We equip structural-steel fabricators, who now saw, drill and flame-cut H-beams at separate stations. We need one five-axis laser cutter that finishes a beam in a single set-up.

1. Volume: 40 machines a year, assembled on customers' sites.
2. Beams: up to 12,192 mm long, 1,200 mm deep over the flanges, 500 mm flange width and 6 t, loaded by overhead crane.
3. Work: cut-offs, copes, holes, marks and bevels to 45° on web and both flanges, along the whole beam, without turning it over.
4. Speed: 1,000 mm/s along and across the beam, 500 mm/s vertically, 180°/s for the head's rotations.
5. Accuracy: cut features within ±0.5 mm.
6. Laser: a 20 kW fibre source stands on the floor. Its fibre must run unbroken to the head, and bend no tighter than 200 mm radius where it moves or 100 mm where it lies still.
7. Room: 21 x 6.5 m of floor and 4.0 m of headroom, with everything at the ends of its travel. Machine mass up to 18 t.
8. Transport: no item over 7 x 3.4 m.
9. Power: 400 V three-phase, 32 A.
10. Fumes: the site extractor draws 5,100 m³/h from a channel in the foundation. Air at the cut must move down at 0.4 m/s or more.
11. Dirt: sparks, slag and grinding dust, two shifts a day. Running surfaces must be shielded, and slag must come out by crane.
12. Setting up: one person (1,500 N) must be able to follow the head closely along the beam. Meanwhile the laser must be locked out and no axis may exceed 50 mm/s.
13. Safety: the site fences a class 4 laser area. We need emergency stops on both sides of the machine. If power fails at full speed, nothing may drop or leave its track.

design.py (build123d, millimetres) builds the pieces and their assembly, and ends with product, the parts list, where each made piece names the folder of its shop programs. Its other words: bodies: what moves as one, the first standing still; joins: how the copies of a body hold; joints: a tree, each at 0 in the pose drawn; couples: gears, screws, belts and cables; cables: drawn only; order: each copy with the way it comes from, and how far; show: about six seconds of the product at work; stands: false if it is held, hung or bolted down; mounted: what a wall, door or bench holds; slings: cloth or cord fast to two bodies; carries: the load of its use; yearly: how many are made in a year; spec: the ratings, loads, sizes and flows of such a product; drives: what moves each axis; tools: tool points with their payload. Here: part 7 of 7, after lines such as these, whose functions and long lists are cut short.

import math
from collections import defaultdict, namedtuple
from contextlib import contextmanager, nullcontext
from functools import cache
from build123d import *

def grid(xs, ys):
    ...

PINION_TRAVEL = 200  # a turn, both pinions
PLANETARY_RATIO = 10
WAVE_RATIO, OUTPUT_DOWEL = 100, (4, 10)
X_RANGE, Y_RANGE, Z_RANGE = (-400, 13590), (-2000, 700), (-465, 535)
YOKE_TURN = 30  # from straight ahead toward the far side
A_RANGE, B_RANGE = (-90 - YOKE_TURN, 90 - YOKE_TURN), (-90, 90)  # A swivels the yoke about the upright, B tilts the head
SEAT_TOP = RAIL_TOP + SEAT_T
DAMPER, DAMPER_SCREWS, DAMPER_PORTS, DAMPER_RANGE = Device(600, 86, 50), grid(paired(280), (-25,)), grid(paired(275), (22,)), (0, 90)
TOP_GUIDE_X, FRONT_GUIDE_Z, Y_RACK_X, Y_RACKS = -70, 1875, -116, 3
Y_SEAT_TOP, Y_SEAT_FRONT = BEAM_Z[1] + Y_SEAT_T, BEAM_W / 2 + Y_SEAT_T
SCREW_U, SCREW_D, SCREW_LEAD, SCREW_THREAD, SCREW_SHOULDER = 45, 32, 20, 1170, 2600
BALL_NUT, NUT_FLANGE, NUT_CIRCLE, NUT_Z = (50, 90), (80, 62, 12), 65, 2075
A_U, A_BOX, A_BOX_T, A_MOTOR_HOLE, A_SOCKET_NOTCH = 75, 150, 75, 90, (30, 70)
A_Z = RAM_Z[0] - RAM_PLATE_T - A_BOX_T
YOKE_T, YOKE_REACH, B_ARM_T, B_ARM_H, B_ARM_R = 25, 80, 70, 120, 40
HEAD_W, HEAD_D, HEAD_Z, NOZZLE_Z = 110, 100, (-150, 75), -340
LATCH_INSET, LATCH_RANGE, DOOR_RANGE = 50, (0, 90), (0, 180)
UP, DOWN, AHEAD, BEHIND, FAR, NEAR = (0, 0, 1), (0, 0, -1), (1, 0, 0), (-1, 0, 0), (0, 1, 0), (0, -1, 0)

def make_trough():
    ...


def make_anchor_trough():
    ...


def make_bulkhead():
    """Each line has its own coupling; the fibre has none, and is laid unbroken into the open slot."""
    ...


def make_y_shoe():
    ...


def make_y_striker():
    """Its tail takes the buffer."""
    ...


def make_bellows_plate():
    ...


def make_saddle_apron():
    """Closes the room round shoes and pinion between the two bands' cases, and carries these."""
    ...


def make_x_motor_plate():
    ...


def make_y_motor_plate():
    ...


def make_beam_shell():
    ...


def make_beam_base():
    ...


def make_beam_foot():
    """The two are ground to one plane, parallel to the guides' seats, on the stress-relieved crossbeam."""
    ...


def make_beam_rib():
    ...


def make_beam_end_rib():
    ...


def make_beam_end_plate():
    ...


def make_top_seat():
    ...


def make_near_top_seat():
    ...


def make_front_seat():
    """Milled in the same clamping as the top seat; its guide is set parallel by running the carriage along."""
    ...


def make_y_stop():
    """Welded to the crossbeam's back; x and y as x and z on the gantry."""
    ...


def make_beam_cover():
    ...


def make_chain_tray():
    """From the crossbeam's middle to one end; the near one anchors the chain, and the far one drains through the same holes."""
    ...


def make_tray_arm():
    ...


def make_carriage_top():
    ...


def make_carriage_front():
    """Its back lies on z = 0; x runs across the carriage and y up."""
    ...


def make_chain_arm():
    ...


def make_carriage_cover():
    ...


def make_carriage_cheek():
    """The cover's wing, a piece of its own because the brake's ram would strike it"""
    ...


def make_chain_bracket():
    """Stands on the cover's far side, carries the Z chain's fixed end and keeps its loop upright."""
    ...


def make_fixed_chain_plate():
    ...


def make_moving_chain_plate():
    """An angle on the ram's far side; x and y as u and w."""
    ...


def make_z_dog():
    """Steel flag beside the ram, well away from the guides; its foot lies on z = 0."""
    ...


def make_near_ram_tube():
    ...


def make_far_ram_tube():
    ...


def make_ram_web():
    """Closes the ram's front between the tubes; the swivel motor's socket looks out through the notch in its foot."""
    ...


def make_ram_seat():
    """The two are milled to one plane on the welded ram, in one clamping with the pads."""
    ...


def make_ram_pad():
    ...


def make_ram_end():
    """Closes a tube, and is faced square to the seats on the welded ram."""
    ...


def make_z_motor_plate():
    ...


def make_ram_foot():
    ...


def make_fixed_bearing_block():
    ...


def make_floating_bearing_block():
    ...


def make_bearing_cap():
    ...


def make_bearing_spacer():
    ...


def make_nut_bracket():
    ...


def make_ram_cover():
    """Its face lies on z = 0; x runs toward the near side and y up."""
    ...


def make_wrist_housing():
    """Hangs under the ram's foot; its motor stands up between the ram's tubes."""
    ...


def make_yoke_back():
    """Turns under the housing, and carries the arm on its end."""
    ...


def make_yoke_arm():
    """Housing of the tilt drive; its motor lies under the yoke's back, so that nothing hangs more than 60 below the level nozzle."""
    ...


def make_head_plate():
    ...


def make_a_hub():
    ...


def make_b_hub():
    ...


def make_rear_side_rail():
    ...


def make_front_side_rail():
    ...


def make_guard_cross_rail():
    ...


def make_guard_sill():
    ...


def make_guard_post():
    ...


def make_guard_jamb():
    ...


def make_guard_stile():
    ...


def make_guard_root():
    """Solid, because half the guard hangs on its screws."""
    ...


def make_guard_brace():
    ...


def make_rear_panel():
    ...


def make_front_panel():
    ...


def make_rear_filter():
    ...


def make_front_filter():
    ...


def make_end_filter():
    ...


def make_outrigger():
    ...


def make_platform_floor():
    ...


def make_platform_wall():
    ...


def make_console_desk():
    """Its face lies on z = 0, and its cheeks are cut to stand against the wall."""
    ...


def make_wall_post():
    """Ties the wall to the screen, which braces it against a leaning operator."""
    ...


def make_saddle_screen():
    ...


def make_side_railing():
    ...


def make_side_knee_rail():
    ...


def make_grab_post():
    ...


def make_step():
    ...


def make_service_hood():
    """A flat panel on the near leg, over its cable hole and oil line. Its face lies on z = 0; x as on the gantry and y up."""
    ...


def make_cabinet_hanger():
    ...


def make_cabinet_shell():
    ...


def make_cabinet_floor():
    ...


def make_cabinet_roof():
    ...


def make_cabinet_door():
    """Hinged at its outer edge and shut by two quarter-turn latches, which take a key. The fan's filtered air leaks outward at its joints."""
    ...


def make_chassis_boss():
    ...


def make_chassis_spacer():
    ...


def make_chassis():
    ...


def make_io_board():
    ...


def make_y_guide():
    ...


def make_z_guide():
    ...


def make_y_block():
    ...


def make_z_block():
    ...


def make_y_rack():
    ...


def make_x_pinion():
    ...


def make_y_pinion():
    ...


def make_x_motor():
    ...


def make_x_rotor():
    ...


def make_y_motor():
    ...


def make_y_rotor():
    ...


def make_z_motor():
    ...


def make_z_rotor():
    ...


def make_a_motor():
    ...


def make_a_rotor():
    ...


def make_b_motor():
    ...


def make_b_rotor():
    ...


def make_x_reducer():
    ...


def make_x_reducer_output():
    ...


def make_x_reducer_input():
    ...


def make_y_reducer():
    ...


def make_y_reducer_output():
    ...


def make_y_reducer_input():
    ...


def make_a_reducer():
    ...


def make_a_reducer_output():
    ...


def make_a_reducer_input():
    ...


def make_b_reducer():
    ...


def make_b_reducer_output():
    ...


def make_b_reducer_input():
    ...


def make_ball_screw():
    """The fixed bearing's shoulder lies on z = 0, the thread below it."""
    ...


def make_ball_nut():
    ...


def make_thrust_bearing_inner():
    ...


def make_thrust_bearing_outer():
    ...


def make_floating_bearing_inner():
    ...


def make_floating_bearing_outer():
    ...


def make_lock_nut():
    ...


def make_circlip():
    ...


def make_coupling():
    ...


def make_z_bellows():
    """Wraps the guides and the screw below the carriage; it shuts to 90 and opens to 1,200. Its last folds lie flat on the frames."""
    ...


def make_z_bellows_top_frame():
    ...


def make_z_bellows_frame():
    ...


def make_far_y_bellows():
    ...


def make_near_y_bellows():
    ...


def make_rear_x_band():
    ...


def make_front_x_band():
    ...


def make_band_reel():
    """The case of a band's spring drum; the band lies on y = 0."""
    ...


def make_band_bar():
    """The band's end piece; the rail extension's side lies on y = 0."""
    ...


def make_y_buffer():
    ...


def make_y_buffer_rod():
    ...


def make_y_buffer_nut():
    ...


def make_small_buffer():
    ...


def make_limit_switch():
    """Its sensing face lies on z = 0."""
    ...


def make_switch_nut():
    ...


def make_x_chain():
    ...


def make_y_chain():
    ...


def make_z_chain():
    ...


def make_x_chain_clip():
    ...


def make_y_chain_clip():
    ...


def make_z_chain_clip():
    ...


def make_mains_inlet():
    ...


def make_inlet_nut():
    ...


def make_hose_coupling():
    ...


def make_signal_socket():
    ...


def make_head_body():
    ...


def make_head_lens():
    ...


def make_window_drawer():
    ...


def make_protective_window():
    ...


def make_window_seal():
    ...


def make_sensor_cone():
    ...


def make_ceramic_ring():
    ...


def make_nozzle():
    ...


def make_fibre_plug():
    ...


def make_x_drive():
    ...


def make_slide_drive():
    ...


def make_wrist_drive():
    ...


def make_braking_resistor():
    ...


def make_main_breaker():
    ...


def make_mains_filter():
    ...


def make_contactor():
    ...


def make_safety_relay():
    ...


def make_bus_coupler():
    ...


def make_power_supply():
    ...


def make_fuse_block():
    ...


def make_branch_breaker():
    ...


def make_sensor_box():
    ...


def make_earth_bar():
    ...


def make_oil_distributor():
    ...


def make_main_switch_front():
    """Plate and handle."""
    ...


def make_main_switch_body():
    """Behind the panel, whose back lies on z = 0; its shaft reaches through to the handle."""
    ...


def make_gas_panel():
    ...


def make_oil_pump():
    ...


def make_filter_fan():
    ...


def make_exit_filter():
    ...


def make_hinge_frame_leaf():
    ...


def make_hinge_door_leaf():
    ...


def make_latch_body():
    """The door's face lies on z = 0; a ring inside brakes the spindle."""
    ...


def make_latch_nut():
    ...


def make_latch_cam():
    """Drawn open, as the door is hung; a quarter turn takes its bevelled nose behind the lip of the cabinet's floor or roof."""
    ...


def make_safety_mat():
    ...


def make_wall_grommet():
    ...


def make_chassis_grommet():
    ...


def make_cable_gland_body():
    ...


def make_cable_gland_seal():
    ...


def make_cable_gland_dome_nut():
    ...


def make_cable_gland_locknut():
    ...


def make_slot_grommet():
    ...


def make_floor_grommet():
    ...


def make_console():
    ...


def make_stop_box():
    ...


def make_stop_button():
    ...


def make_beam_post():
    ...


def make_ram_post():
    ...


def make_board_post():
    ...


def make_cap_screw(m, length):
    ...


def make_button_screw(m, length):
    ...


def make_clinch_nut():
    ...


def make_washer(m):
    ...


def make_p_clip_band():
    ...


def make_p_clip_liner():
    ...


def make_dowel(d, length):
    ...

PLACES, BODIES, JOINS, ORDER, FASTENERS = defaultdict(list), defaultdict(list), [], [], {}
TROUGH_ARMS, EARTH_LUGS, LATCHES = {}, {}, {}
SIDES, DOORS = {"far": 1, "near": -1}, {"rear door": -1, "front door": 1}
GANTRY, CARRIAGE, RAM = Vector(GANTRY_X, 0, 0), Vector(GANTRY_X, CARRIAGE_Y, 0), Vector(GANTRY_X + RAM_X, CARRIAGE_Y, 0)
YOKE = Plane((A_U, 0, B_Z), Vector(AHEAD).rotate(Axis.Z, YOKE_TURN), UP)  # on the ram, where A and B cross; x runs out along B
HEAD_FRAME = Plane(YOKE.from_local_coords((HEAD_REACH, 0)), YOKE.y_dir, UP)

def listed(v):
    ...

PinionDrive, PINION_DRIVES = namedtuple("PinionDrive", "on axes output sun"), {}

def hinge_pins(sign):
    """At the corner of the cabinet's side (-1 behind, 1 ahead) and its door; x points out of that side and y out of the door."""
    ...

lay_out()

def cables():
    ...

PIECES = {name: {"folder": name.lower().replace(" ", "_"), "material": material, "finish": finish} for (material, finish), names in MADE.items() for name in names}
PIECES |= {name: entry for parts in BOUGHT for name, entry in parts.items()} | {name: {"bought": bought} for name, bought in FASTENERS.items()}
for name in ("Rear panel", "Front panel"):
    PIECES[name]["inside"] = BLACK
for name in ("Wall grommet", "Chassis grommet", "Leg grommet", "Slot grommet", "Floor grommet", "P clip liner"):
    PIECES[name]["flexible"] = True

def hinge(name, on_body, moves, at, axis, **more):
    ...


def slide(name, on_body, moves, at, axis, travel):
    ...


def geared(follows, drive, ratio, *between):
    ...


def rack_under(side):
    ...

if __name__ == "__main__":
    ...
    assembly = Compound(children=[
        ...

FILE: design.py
        *[at * make_cabinet_hanger() for at in PLACES["Cabinet hanger"]],  # Cabinet hanger
        *[at * make_cap_screw(16, 60) for at in PLACES["Screw M16x60"]],  # Screw M16x60
        *[at * make_x_motor_plate() for at in PLACES["X motor plate"]],  # X motor plate
        *[at * make_x_reducer() for at in PLACES["X reducer"]],  # X reducer
        *[at * make_x_reducer_output() for at in PLACES["X reducer output"]],  # X reducer output
        *[at * make_x_reducer_input() for at in PLACES["X reducer input"]],  # X reducer input
        *[at * make_cap_screw(10, 30) for at in PLACES["Screw M10x30"]],  # Screw M10x30
        *[at * make_x_pinion() for at in PLACES["X pinion"]],  # X pinion
        *[at * make_cap_screw(8, 25) for at in PLACES["Screw M8x25"]],  # Screw M8x25
        *[at * make_x_motor() for at in PLACES["X motor"]],  # X motor
        *[at * make_x_rotor() for at in PLACES["X rotor"]],  # X rotor
        *[at * make_washer(12) for at in PLACES["Washer M12"]],  # Washer M12
        *[at * make_rear_x_band() for at in PLACES["Rear X band"]],  # Rear X band
        *[at * make_band_reel() for at in PLACES["Band reel"]],  # Band reel
        *[at * make_band_bar() for at in PLACES["Band bar"]],  # Band bar
        *[at * make_front_x_band() for at in PLACES["Front X band"]],  # Front X band
        *[at * make_saddle_apron() for at in PLACES["Saddle apron"]],  # Saddle apron
        *[at * make_button_screw(6, 16) for at in PLACES["Button screw M6x16"]],  # Button screw M6x16
        *[at * make_oil_distributor() for at in PLACES["Oil distributor"]],  # Oil distributor
        *[at * make_cap_screw(5, 10) for at in PLACES["Screw M5x10"]],  # Screw M5x10
        *[at * make_anchor_trough() for at in PLACES["Anchor trough"]],  # Anchor trough
        *[at * make_trough() for at in PLACES["Trough"]],  # Trough
        *[at * make_bulkhead() for at in PLACES["Bulkhead"]],  # Bulkhead
        *[at * make_hose_coupling() for at in PLACES["Hose coupling"]],  # Hose coupling
        *[at * make_signal_socket() for at in PLACES["Signal socket"]],  # Signal socket
        *[at * make_mains_inlet() for at in PLACES["Mains inlet"]],  # Mains inlet
        *[at * make_inlet_nut() for at in PLACES["Inlet nut"]],  # Inlet nut
        *[at * make_x_chain() for at in PLACES["X chain"]],  # X chain
        *[at * make_x_chain_clip() for at in PLACES["X chain clip"]],  # X chain clip
        *[at * make_cap_screw(6, 12) for at in PLACES["Screw M6x12"]],  # Screw M6x12
        *[at * make_limit_switch() for at in PLACES["Limit switch"]],  # Limit switch
        *[at * make_switch_nut() for at in PLACES["Switch nut"]],  # Switch nut
        *[at * make_gas_panel() for at in PLACES["Gas panel"]],  # Gas panel
        *[at * make_beam_base() for at in PLACES["Beam base"]],  # Beam base
        *[at * make_beam_rib() for at in PLACES["Beam rib"]],  # Beam rib
        *[at * make_beam_end_rib() for at in PLACES["Beam end rib"]],  # Beam end rib
        *[at * make_beam_shell() for at in PLACES["Beam shell"]],  # Beam shell
        *[at * make_top_seat() for at in PLACES["Top seat"]],  # Top seat
        *[at * make_front_seat() for at in PLACES["Front seat"]],  # Front seat
        *[at * make_near_top_seat() for at in PLACES["Near top seat"]],  # Near top seat
        *[at * make_tray_arm() for at in PLACES["Tray arm"]],  # Tray arm
        *[at * make_chain_tray() for at in PLACES["Chain tray"]],  # Chain tray
        *[at * make_beam_foot() for at in PLACES["Beam foot"]],  # Beam foot
        *[at * make_y_stop() for at in PLACES["Y stop"]],  # Y stop
        *[at * make_dowel(12, 40) for at in PLACES["Dowel 12x40"]],  # Dowel 12x40
        *[at * make_cap_screw(16, 50) for at in PLACES["Screw M16x50"]],  # Screw M16x50
        *[at * make_y_guide() for at in PLACES["Y guide"]],  # Y guide
        *[at * make_y_rack() for at in PLACES["Y rack"]],  # Y rack
        *[at * make_cap_screw(6, 30) for at in PLACES["Screw M6x30"]],  # Screw M6x30
        *[at * make_y_block() for at in PLACES["Y block"]],  # Y block
        *[at * make_y_shoe() for at in PLACES["Y shoe"]],  # Y shoe
        *[at * make_cap_screw(8, 20) for at in PLACES["Screw M8x20"]],  # Screw M8x20
        *[at * make_y_buffer() for at in PLACES["Y buffer"]],  # Y buffer
        *[at * make_y_buffer_rod() for at in PLACES["Y buffer rod"]],  # Y buffer rod
        *[at * make_y_buffer_nut() for at in PLACES["Y buffer nut"]],  # Y buffer nut
        *[at * make_beam_end_plate() for at in PLACES["Beam end plate"]],  # Beam end plate
        *[at * make_y_striker() for at in PLACES["Y striker"]],  # Y striker
        *[at * make_cap_screw(6, 20) for at in PLACES["Screw M6x20"]],  # Screw M6x20
        *[at * make_far_y_bellows() for at in PLACES["Far Y bellows"]],  # Far Y bellows
        *[at * make_bellows_plate() for at in PLACES["Bellows plate"]],  # Bellows plate
        *[at * make_near_y_bellows() for at in PLACES["Near Y bellows"]],  # Near Y bellows
        *[at * make_beam_post() for at in PLACES["Beam post"]],  # Beam post
        *[at * make_beam_cover() for at in PLACES["Beam cover"]],  # Beam cover
        *[at * make_carriage_top() for at in PLACES["Carriage top"]],  # Carriage top
        *[at * make_cap_screw(10, 45) for at in PLACES["Screw M10x45"]],  # Screw M10x45
        *[at * make_sensor_box() for at in PLACES["Sensor box"]],  # Sensor box
        *[at * make_y_motor_plate() for at in PLACES["Y motor plate"]],  # Y motor plate
        *[at * make_y_reducer() for at in PLACES["Y reducer"]],  # Y reducer

        *[at * make_y_reducer_output() for at in PLACES["Y reducer output"]],  # Y reducer output
        *[at * make_y_reducer_input() for at in PLACES["Y reducer input"]],  # Y reducer input
        *[at * make_y_pinion() for at in PLACES["Y pinion"]],  # Y pinion
        *[at * make_y_motor() for at in PLACES["Y motor"]],  # Y motor
        *[at * make_y_rotor() for at in PLACES["Y rotor"]],  # Y rotor
        *[at * make_washer(10) for at in PLACES["Washer M10"]],  # Washer M10
        *[at * make_cap_screw(10, 35) for at in PLACES["Screw M10x35"]],  # Screw M10x35
        *[at * make_y_chain_clip() for at in PLACES["Y chain clip"]],  # Y chain clip
        *[at * make_y_chain() for at in PLACES["Y chain"]],  # Y chain
        *[at * make_chain_arm() for at in PLACES["Chain arm"]],  # Chain arm
        *[at * make_cap_screw(6, 16) for at in PLACES["Screw M6x16"]],  # Screw M6x16
        *[at * make_near_ram_tube() for at in PLACES["Near ram tube"]],  # Near ram tube
        *[at * make_ram_seat() for at in PLACES["Ram seat"]],  # Ram seat
        *[at * make_ram_end() for at in PLACES["Ram end"]],  # Ram end
        *[at * make_ram_web() for at in PLACES["Ram web"]],  # Ram web
        *[at * make_far_ram_tube() for at in PLACES["Far ram tube"]],  # Far ram tube
        *[at * make_ram_pad() for at in PLACES["Ram pad"]],  # Ram pad
        *[at * make_dowel(10, 20) for at in PLACES["Dowel 10x20"]],  # Dowel 10x20
        *[at * make_z_guide() for at in PLACES["Z guide"]],  # Z guide
        *[at * make_cap_screw(6, 25) for at in PLACES["Screw M6x25"]],  # Screw M6x25
        *[at * make_z_block() for at in PLACES["Z block"]],  # Z block
        *[at * make_z_dog() for at in PLACES["Z dog"]],  # Z dog
        *[at * make_washer(5) for at in PLACES["Washer M5"]],  # Washer M5
        *[at * make_cap_screw(5, 12) for at in PLACES["Screw M5x12"]],  # Screw M5x12
        *[at * make_ball_screw() for at in PLACES["Ball screw"]],  # Ball screw
        *[at * make_ball_nut() for at in PLACES["Ball nut"]],  # Ball nut
        *[at * make_nut_bracket() for at in PLACES["Nut bracket"]],  # Nut bracket
        *[at * make_small_buffer() for at in PLACES["Small buffer"]],  # Small buffer
        *[at * make_fixed_bearing_block() for at in PLACES["Fixed bearing block"]],  # Fixed bearing block
        *[at * make_thrust_bearing_inner() for at in PLACES["Thrust bearing inner"]],  # Thrust bearing inner
        *[at * make_thrust_bearing_outer() for at in PLACES["Thrust bearing outer"]],  # Thrust bearing outer
        *[at * make_bearing_cap() for at in PLACES["Bearing cap"]],  # Bearing cap
        *[at * make_cap_screw(5, 16) for at in PLACES["Screw M5x16"]],  # Screw M5x16
        *[at * make_bearing_spacer() for at in PLACES["Bearing spacer"]],  # Bearing spacer
        *[at * make_lock_nut() for at in PLACES["Lock nut"]],  # Lock nut
        *[at * make_coupling() for at in PLACES["Coupling"]],  # Coupling
        *[at * make_floating_bearing_inner() for at in PLACES["Floating bearing inner"]],  # Floating bearing inner
        *[at * make_floating_bearing_outer() for at in PLACES["Floating bearing outer"]],  # Floating bearing outer
        *[at * make_circlip() for at in PLACES["Circlip"]],  # Circlip
        *[at * make_floating_bearing_block() for at in PLACES["Floating bearing block"]],  # Floating bearing block
        *[at * make_cap_screw(8, 90) for at in PLACES["Screw M8x90"]],  # Screw M8x90
        *[at * make_z_motor_plate() for at in PLACES["Z motor plate"]],  # Z motor plate
        *[at * make_z_motor() for at in PLACES["Z motor"]],  # Z motor
        *[at * make_z_rotor() for at in PLACES["Z rotor"]],  # Z rotor
        *[at * make_cap_screw(8, 30) for at in PLACES["Screw M8x30"]],  # Screw M8x30
        *[at * make_wrist_housing() for at in PLACES["Wrist housing"]],  # Wrist housing
        *[at * make_dowel(6, 20) for at in PLACES["Dowel 6x20"]],  # Dowel 6x20
        *[at * make_ram_foot() for at in PLACES["Ram foot"]],  # Ram foot
        *[at * make_a_reducer() for at in PLACES["A reducer"]],  # A reducer
        *[at * make_a_reducer_output() for at in PLACES["A reducer output"]],  # A reducer output
        *[at * make_a_reducer_input() for at in PLACES["A reducer input"]],  # A reducer input
        *[at * make_a_hub() for at in PLACES["A hub"]],  # A hub
        *[at * make_cap_screw(4, 10) for at in PLACES["Screw M4x10"]],  # Screw M4x10
        *[at * make_cap_screw(5, 20) for at in PLACES["Screw M5x20"]],  # Screw M5x20
        *[at * make_dowel(4, 10) for at in PLACES["Dowel 4x10"]],  # Dowel 4x10
        *[at * make_a_motor() for at in PLACES["A motor"]],  # A motor
        *[at * make_a_rotor() for at in PLACES["A rotor"]],  # A rotor
        *[at * make_carriage_front() for at in PLACES["Carriage front"]],  # Carriage front
        *[at * make_z_bellows() for at in PLACES["Z bellows"]],  # Z bellows
        *[at * make_z_bellows_frame() for at in PLACES["Z bellows frame"]],  # Z bellows frame
        *[at * make_z_bellows_top_frame() for at in PLACES["Z bellows top frame"]],  # Z bellows top frame
        *[at * make_cap_screw(10, 50) for at in PLACES["Screw M10x50"]],  # Screw M10x50
        *[at * make_carriage_cover() for at in PLACES["Carriage cover"]],  # Carriage cover
        *[at * make_carriage_cheek() for at in PLACES["Carriage cheek"]],  # Carriage cheek
        *[at * make_chain_bracket() for at in PLACES["Chain bracket"]],  # Chain bracket
        *[at * make_fixed_chain_plate() for at in PLACES["Fixed chain plate"]],  # Fixed chain plate
        *[at * make_z_chain() for at in PLACES["Z chain"]],  # Z chain
        *[at * make_moving_chain_plate() for at in PLACES["Moving chain plate"]],  # Moving chain plate
        *[at * make_z_chain_clip() for at in PLACES["Z chain clip"]],  # Z chain clip
        *[at * make_ram_post() for at in PLACES["Ram post"]],  # Ram post
        *[at * make_ram_cover() for at in PLACES["Ram cover"]],  # Ram cover
        *[at * make_yoke_back() for at in PLACES["Yoke back"]],  # Yoke back
        *[at * make_cap_screw(5, 25) for at in PLACES["Screw M5x25"]],  # Screw M5x25
        *[at * make_yoke_arm() for at in PLACES["Yoke arm"]],  # Yoke arm
        *[at * make_b_reducer() for at in PLACES["B reducer"]],  # B reducer
        *[at * make_b_reducer_output() for at in PLACES["B reducer output"]],  # B reducer output
        *[at * make_b_reducer_input() for at in PLACES["B reducer input"]],  # B reducer input
        *[at * make_b_hub() for at in PLACES["B hub"]],  # B hub
        *[at * make_cap_screw(3, 10) for at in PLACES["Screw M3x10"]],  # Screw M3x10
        *[at * make_cap_screw(4, 16) for at in PLACES["Screw M4x16"]],  # Screw M4x16
        *[at * make_b_motor() for at in PLACES["B motor"]],  # B motor
        *[at * make_b_rotor() for at in PLACES["B rotor"]],  # B rotor
        *[at * make_cap_screw(8, 60) for at in PLACES["Screw M8x60"]],  # Screw M8x60
        *[at * make_head_plate() for at in PLACES["Head plate"]],  # Head plate
        *[at * make_head_body() for at in PLACES["Head body"]],  # Head body
        *[at * make_head_lens() for at in PLACES["Head lens"]],  # Head lens
        *[at * make_window_drawer() for at in PLACES["Window drawer"]],  # Window drawer
        *[at * make_window_seal() for at in PLACES["Window seal"]],  # Window seal
        *[at * make_protective_window() for at in PLACES["Protective window"]],  # Protective window
        *[at * make_sensor_cone() for at in PLACES["Sensor cone"]],  # Sensor cone
        *[at * make_ceramic_ring() for at in PLACES["Ceramic ring"]],  # Ceramic ring
        *[at * make_nozzle() for at in PLACES["Nozzle"]],  # Nozzle
        *[at * make_fibre_plug() for at in PLACES["Fibre plug"]],  # Fibre plug
        *[at * make_p_clip_band() for at in PLACES["P clip band"]],  # P clip band
        *[at * make_p_clip_liner() for at in PLACES["P clip liner"]],  # P clip liner
        *[at * make_guard_root() for at in PLACES["Guard root"]],  # Guard root
        *[at * make_rear_side_rail() for at in PLACES["Rear side rail"]],  # Rear side rail
        *[at * make_guard_post() for at in PLACES["Guard post"]],  # Guard post
        *[at * make_guard_sill() for at in PLACES["Guard sill"]],  # Guard sill
        *[at * make_guard_jamb() for at in PLACES["Guard jamb"]],  # Guard jamb
        *[at * make_guard_cross_rail() for at in PLACES["Guard cross rail"]],  # Guard cross rail
        *[at * make_guard_brace() for at in PLACES["Guard brace"]],  # Guard brace
        *[at * make_rear_panel() for at in PLACES["Rear panel"]],  # Rear panel
        *[at * make_cap_screw(10, 25) for at in PLACES["Screw M10x25"]],  # Screw M10x25
        *[at * make_rear_filter() for at in PLACES["Rear filter"]],  # Rear filter
        *[at * make_washer(4) for at in PLACES["Washer M4"]],  # Washer M4
        *[at * make_button_screw(4, 10) for at in PLACES["Button screw M4x10"]],  # Button screw M4x10
        *[at * make_end_filter() for at in PLACES["End filter"]],  # End filter
        *[at * make_front_side_rail() for at in PLACES["Front side rail"]],  # Front side rail
        *[at * make_guard_stile() for at in PLACES["Guard stile"]],  # Guard stile
        *[at * make_front_panel() for at in PLACES["Front panel"]],  # Front panel
        *[at * make_front_filter() for at in PLACES["Front filter"]],  # Front filter
        *[at * make_outrigger() for at in PLACES["Outrigger"]],  # Outrigger
        *[at * make_platform_floor() for at in PLACES["Platform floor"]],  # Platform floor
        *[at * make_platform_wall() for at in PLACES["Platform wall"]],  # Platform wall
        *[at * make_wall_post() for at in PLACES["Wall post"]],  # Wall post
        *[at * make_saddle_screen() for at in PLACES["Saddle screen"]],  # Saddle screen
        *[at * make_console_desk() for at in PLACES["Console desk"]],  # Console desk
        *[at * make_side_railing() for at in PLACES["Side railing"]],  # Side railing
        *[at * make_side_knee_rail() for at in PLACES["Side knee rail"]],  # Side knee rail
        *[at * make_grab_post() for at in PLACES["Grab post"]],  # Grab post
        *[at * make_step() for at in PLACES["Step"]],  # Step
        *[at * make_cap_screw(16, 45) for at in PLACES["Screw M16x45"]],  # Screw M16x45
        *[at * make_console() for at in PLACES["Console"]],  # Console
        *[at * make_button_screw(5, 12) for at in PLACES["Button screw M5x12"]],  # Button screw M5x12
        *[at * make_stop_box() for at in PLACES["Stop box"]],  # Stop box
        *[at * make_stop_button() for at in PLACES["Stop button"]],  # Stop button
        *[at * make_safety_mat() for at in PLACES["Safety mat"]],  # Safety mat
        *[at * make_oil_pump() for at in PLACES["Oil pump"]],  # Oil pump
        *[at * make_service_hood() for at in PLACES["Service hood"]],  # Service hood
        *[at * make_cabinet_shell() for at in PLACES["Cabinet shell"]],  # Cabinet shell
        *[at * make_cabinet_floor() for at in PLACES["Cabinet floor"]],  # Cabinet floor
        *[at * make_cabinet_roof() for at in PLACES["Cabinet roof"]],  # Cabinet roof
        *[at * make_chassis_boss() for at in PLACES["Chassis boss"]],  # Chassis boss
        *[at * make_chassis_spacer() for at in PLACES["Chassis spacer"]],  # Chassis spacer
        *[at * make_clinch_nut() for at in PLACES["Clinch nut"]],  # Clinch nut
        *[at * make_wall_grommet() for at in PLACES["Wall grommet"]],  # Wall grommet
        *[at * make_floor_grommet() for at in PLACES["Floor grommet"]],  # Floor grommet
        *[at * make_slot_grommet() for at in PLACES["Slot grommet"]],  # Slot grommet
        *[at * make_chassis() for at in PLACES["Chassis"]],  # Chassis
        *[at * make_chassis_grommet() for at in PLACES["Chassis grommet"]],  # Chassis grommet
        *[at * make_cap_screw(8, 16) for at in PLACES["Screw M8x16"]],  # Screw M8x16
        *[at * make_cap_screw(10, 40) for at in PLACES["Screw M10x40"]],  # Screw M10x40
        *[at * make_x_drive() for at in PLACES["X drive"]],  # X drive
        *[at * make_slide_drive() for at in PLACES["Slide drive"]],  # Slide drive
        *[at * make_wrist_drive() for at in PLACES["Wrist drive"]],  # Wrist drive
        *[at * make_braking_resistor() for at in PLACES["Braking resistor"]],  # Braking resistor
        *[at * make_main_breaker() for at in PLACES["Main breaker"]],  # Main breaker
        *[at * make_mains_filter() for at in PLACES["Mains filter"]],  # Mains filter
        *[at * make_contactor() for at in PLACES["Contactor"]],  # Contactor
        *[at * make_safety_relay() for at in PLACES["Safety relay"]],  # Safety relay
        *[at * make_bus_coupler() for at in PLACES["Bus coupler"]],  # Bus coupler
        *[at * make_power_supply() for at in PLACES["Power supply"]],  # Power supply
        *[at * make_fuse_block() for at in PLACES["Fuse block"]],  # Fuse block
        *[at * make_branch_breaker() for at in PLACES["Branch breaker"]],  # Branch breaker
        *[at * make_earth_bar() for at in PLACES["Earth bar"]],  # Earth bar
        *[at * make_board_post() for at in PLACES["Board post"]],  # Board post
        *[at * make_io_board() for at in PLACES["IO board"]],  # IO board
        *[at * make_cap_screw(3, 6) for at in PLACES["Screw M3x6"]],  # Screw M3x6
        *[at * make_filter_fan() for at in PLACES["Filter fan"]],  # Filter fan
        *[at * make_exit_filter() for at in PLACES["Exit filter"]],  # Exit filter
        *[at * make_main_switch_body() for at in PLACES["Main switch body"]],  # Main switch body
        *[at * make_main_switch_front() for at in PLACES["Main switch front"]],  # Main switch front
        *[at * make_button_screw(4, 16) for at in PLACES["Button screw M4x16"]],  # Button screw M4x16
        *[at * make_cable_gland_body() for at in PLACES["Cable gland body"]],  # Cable gland body
        *[at * make_cable_gland_seal() for at in PLACES["Cable gland seal"]],  # Cable gland seal
        *[at * make_cable_gland_dome_nut() for at in PLACES["Cable gland dome nut"]],  # Cable gland dome nut
        *[at * make_cable_gland_locknut() for at in PLACES["Cable gland locknut"]],  # Cable gland locknut
        *[at * make_cabinet_door() for at in PLACES["Cabinet door"]],  # Cabinet door
        *[at * make_latch_body() for at in PLACES["Latch body"]],  # Latch body
        *[at * make_latch_cam() for at in PLACES["Latch cam"]],  # Latch cam
        *[at * make_latch_nut() for at in PLACES["Latch nut"]],  # Latch nut
        *[at * make_hinge_frame_leaf() for at in PLACES["Hinge frame leaf"]],  # Hinge frame leaf
        *[at * make_hinge_door_leaf() for at in PLACES["Hinge door leaf"]],  # Hinge door leaf
    ])

PINION_TURN = 360 / PINION_TRAVEL
B_AT = RAM + YOKE.from_local_coords((YOKE_REACH + B_ARM_T, 0))
product = {
    "name": "Five-axis gantry fibre laser cutter for H-beams",
    "yearly": 40,
    "pieces": PIECES,
    "bodies": dict(BODIES),
    "joins": JOINS,
    "joints": [
        slide("X", "frame", "gantry", GANTRY + Vector(0, 0, SEAT_TOP), AHEAD, X_RANGE),
        slide("Y", "gantry", "carriage", CARRIAGE + Vector(0, 0, Y_SEAT_TOP), FAR, Y_RANGE),
        slide("Z", "carriage", "ram", RAM + Vector(0, 0, NUT_Z), UP, Z_RANGE),
        hinge("A", "ram", "yoke", RAM + Vector(A_U, 0, A_Z), UP, range=list(A_RANGE)),
        hinge("B", "yoke", "head", B_AT, YOKE.x_dir, range=list(B_RANGE)),
        *[hinge(name, drive.on, name, *axis) for drive in PINION_DRIVES.values() for name, axis in drive.axes.items()],
        hinge("Z screw", "ram", "Z screw", RAM + Vector(SCREW_U, 0, SCREW_SHOULDER), UP),
        hinge("A rotor", "ram", "A rotor", RAM + Vector(A_U, 0, A_Z), UP),
        hinge("B rotor", "yoke", "B rotor", B_AT, YOKE.x_dir),
        *[hinge(f"damper {k}", "frame", f"damper {k}", at.position, AHEAD, range=list(DAMPER_RANGE)) for k, at in enumerate(PLACES["Damper flap"], 1)],
        *[hinge(name, "gantry", name, GANTRY + hinge_pins(sign)[0].origin, (0, 0, -sign), range=list(DOOR_RANGE)) for name, sign in DOORS.items()],
        *[hinge(name, door, name, at, axis, range=list(LATCH_RANGE), holds_by=parts) for name, (door, at, axis, parts) in LATCHES.items()],
    ],
    "couples": [
        geared("X far pinion", "X", -PINION_TURN, "X pinion-1", rack_under(0)),
        geared("X near pinion", "X", PINION_TURN, "X pinion-2", rack_under(1)),
        geared("Y pinion", "Y", -PINION_TURN, "Y pinion-1", f"Y rack-{Y_RACKS}"),
        *[geared(f"{name} rotor", f"{name} pinion", PLANETARY_RATIO, drive.sun, drive.output) for name, drive in PINION_DRIVES.items()],
        geared("Z screw", "Z", 360 / SCREW_LEAD, "Ball screw-1", "Ball nut-1"),
        *[geared(f"{axis} rotor", axis, -WAVE_RATIO, f"{axis} reducer input-1", f"{axis} reducer output-1") for axis in "AB"],
    ],
    "drives": [  # after losses of 10 % in rack and screw drives, 4 % in the bevel stage and 35 % in strain wave units; X is held to what its reducer and rack bear
        *[{"joint": "X", "by": [f"X motor-{k}", f"X rotor-{k}"], "rated": 4200, "peak": 6100, "speed": 1000} for k in (1, 2)],
        {"joint": "Y", "by": ["Y motor-1", "Y rotor-1"], "rated": 1540, "peak": 3850, "speed": 1000},
        {"joint": "Z", "by": ["Z motor-1", "Z rotor-1"], "rated": 2300, "peak": 6500, "speed": 500, "brake": True},
        {"joint": "A", "by": ["A motor-1", "A rotor-1"], "rated": 83, "peak": 248, "speed": 180, "brake": True},
        {"joint": "B", "by": ["B motor-1", "B rotor-1"], "rated": 41, "peak": 124, "speed": 180, "brake": True},
        *[{"joint": f"damper {k}", "by": [f"Zone damper-{k}", f"Damper flap-{k}"], "rated": 2, "peak": 2, "speed": 180} for k in range(1, len(PLACES["Damper flap"]) + 1)],
    ],
    "tools": [{"on": "Nozzle-1", "at": listed(RAM + HEAD_FRAME.offset(NOZZLE_Z).origin), "payload_kg": 2}],  # the drag of fibre and hoses
    "slings": [
        ["Y chain-1", "gantry", "carriage"], ["Z chain-1", "carriage", "ram"], ["Z bellows-1", "carriage", "ram"],
        *[[f"{name} Y bellows-{k}", "gantry", "carriage"] for name, k in grid(("Far", "Near"), (1, 2))],
        *[[f"{name} X band-{k}", "frame", "gantry"] for name, k in grid(("Rear", "Front"), (1, 2))],
    ],
    # Supply: 400 V three-phase 32 A with neutral and earth, from the mains inlet through the X chain to the main switch and the 32 A breaker.
    #   Drives: breaker, mains filter and two contactors in series, then from drive to drive; the wrist drives take 230 V through a 10 A breaker.
    #   Controls: a second 10 A breaker feeds the 24 V 20 A supply, and this both safety relays, the bus coupler, I/O board, fan, the drives' logic
    #   and, on a 7 mm cable of its own through the Y and Z chains, the head (4 A). The console takes its 24 V with the bus, from the coupler.
    #   The 24 V goes on 4 mm2 to the fuse block, and from there on a way each: drives' logic 8 A, head 6 A, board, coupler and first relay 4 A, second relay and fan 2 A.
    #   The X, Y and Z drives each brake into a resistor of their own, on a 10 mm cable that also takes its thermal switch to the drive.
    #   Earth: the mains' earth goes to the bar on the chassis, and from there to studs on cabinet, doors and gantry; from the inlet to the trough
    #   and so to the rails, from the far rail to each bed module, and from that to its ladder, whose bare prongs close the height sensor's circuit.
    # Motors, each on one hybrid cable with power, encoder, brake and earth:
    #   X far and X near, 17 A, 42 A peak: an X drive each, 16 mm, through the legs and the crossbeam.
    #   Y and Z with its brake, 8 A, 20 A peak: a slide drive each, 13 mm, through the Y chain and, for Z, the Z chain.
    #   A and B with their brakes, 2.8 A, 9 A peak: a wrist drive each, 9 mm, through both chains and the ram's cover.
    # Stop buttons on platform and cabinet and, through the interlock cable, the floor's stop button and the fence's gates: two channels to the first safety relay.
    #   At once it opens the laser's interlock, takes the 24 V off the gas valves (the board's stop plug) and calls the drives' quick stop.
    #   After 0.3 s it opens the safe torque off of all six drives, the supply of the three brakes, and both contactors.
    # The guard is open above, so the machine stands in a fenced class 4 area and cuts only from the controller outside it. The platform is for setting up:
    #   while someone stands on its mat, the second safety relay keeps the laser's interlock open and the drives' safe speed limit on
    #   (X, Y and Z 40 mm/s, A 5 and B 6 degrees/s), and the console jogs at 30 mm/s at most.
    # Limit switches: those of X and, through the sensor box, of Y and Z go to the board's six opto inputs, and from the same terminals to their drives' limit inputs.
    # I/O board: three gas valves and the oil pump on four outputs; it alone hangs on the coupler's RS-485.
    # Bus: EtherCAT from the controller on the floor through the six drives to the coupler, which branches to the console and to the head's focus motor
    #   and height sensor, and sets the proportional gas valve with 0 to 10 V.
    # Cooling water and three gases come from floor units through the bulkhead, and the fibre unbroken past it; the gas panel sends one gas on to the head.
    # Extraction: the bed is twelve closed tubs, each with a damper to either duct. The floor units feed each row of dampers through its duct's outlet with air,
    #   24 V and bus, and the controller opens the pair of the tub under the head.
    # Oil: the pump feeds three metering distributors, and these all fourteen blocks and the ball nut; the racks are greased by hand.
    # Cables are tied to the combs of the chains' end brackets, and along their way; combs and ties are left out
    "cables": cables(),
    "order": ORDER,
    "show": [
        {"move": {"Z": 380, **dict.fromkeys(LATCHES, LATCH_RANGE[1])}, "seconds": 0.4},
        {"move": {"X": 7000, "Y": -1390, "A": -YOKE_TURN, "B": 90, "damper 6": 90, "damper 12": 90}, "seconds": 1.7},
        {"move": {"Z": -50}, "seconds": 0.3},
        {"move": {"Z": -360}, "seconds": 0.5, "steady": True},  # near flange
        {"move": {"Z": 380}, "seconds": 0.4},
        {"move": {"Y": -1180, "A": A_RANGE[1], "B": -45}, "seconds": 0.5},
        {"move": {"Z": 45}, "seconds": 0.3},
        {"move": {"Y": -400}, "seconds": 0.7, "steady": True},  # bevel across the web
        {"move": {"Z": 380}, "seconds": 0.3},
        {"move": {"Y": 290, "A": -YOKE_TURN, "B": -90}, "seconds": 0.5},
        {"move": {"Z": -50}, "seconds": 0.3},
        {"move": {"Z": -360}, "seconds": 0.5, "steady": True},  # far flange
    ],
    "carries": [
        {"on": [f"{name}-{k + 1}" for name in ("Wide upright", "Narrow upright") for k in range(len(PLACES[name]))], "newtons": 60000},  # the heaviest beam
        {"on": ["Platform floor-1"], "newtons": 1500},  # the operator
    ],
    "stands": False,
    "mounted": [f"Rail foot-{k + 1}" for k in range(len(PLACES["Rail foot"]))],  # two M12 anchors each take the drives' thrust into the foundation
    "spec": {"grams": 15_700_000, "volts": 400, "watts": 13000},
}
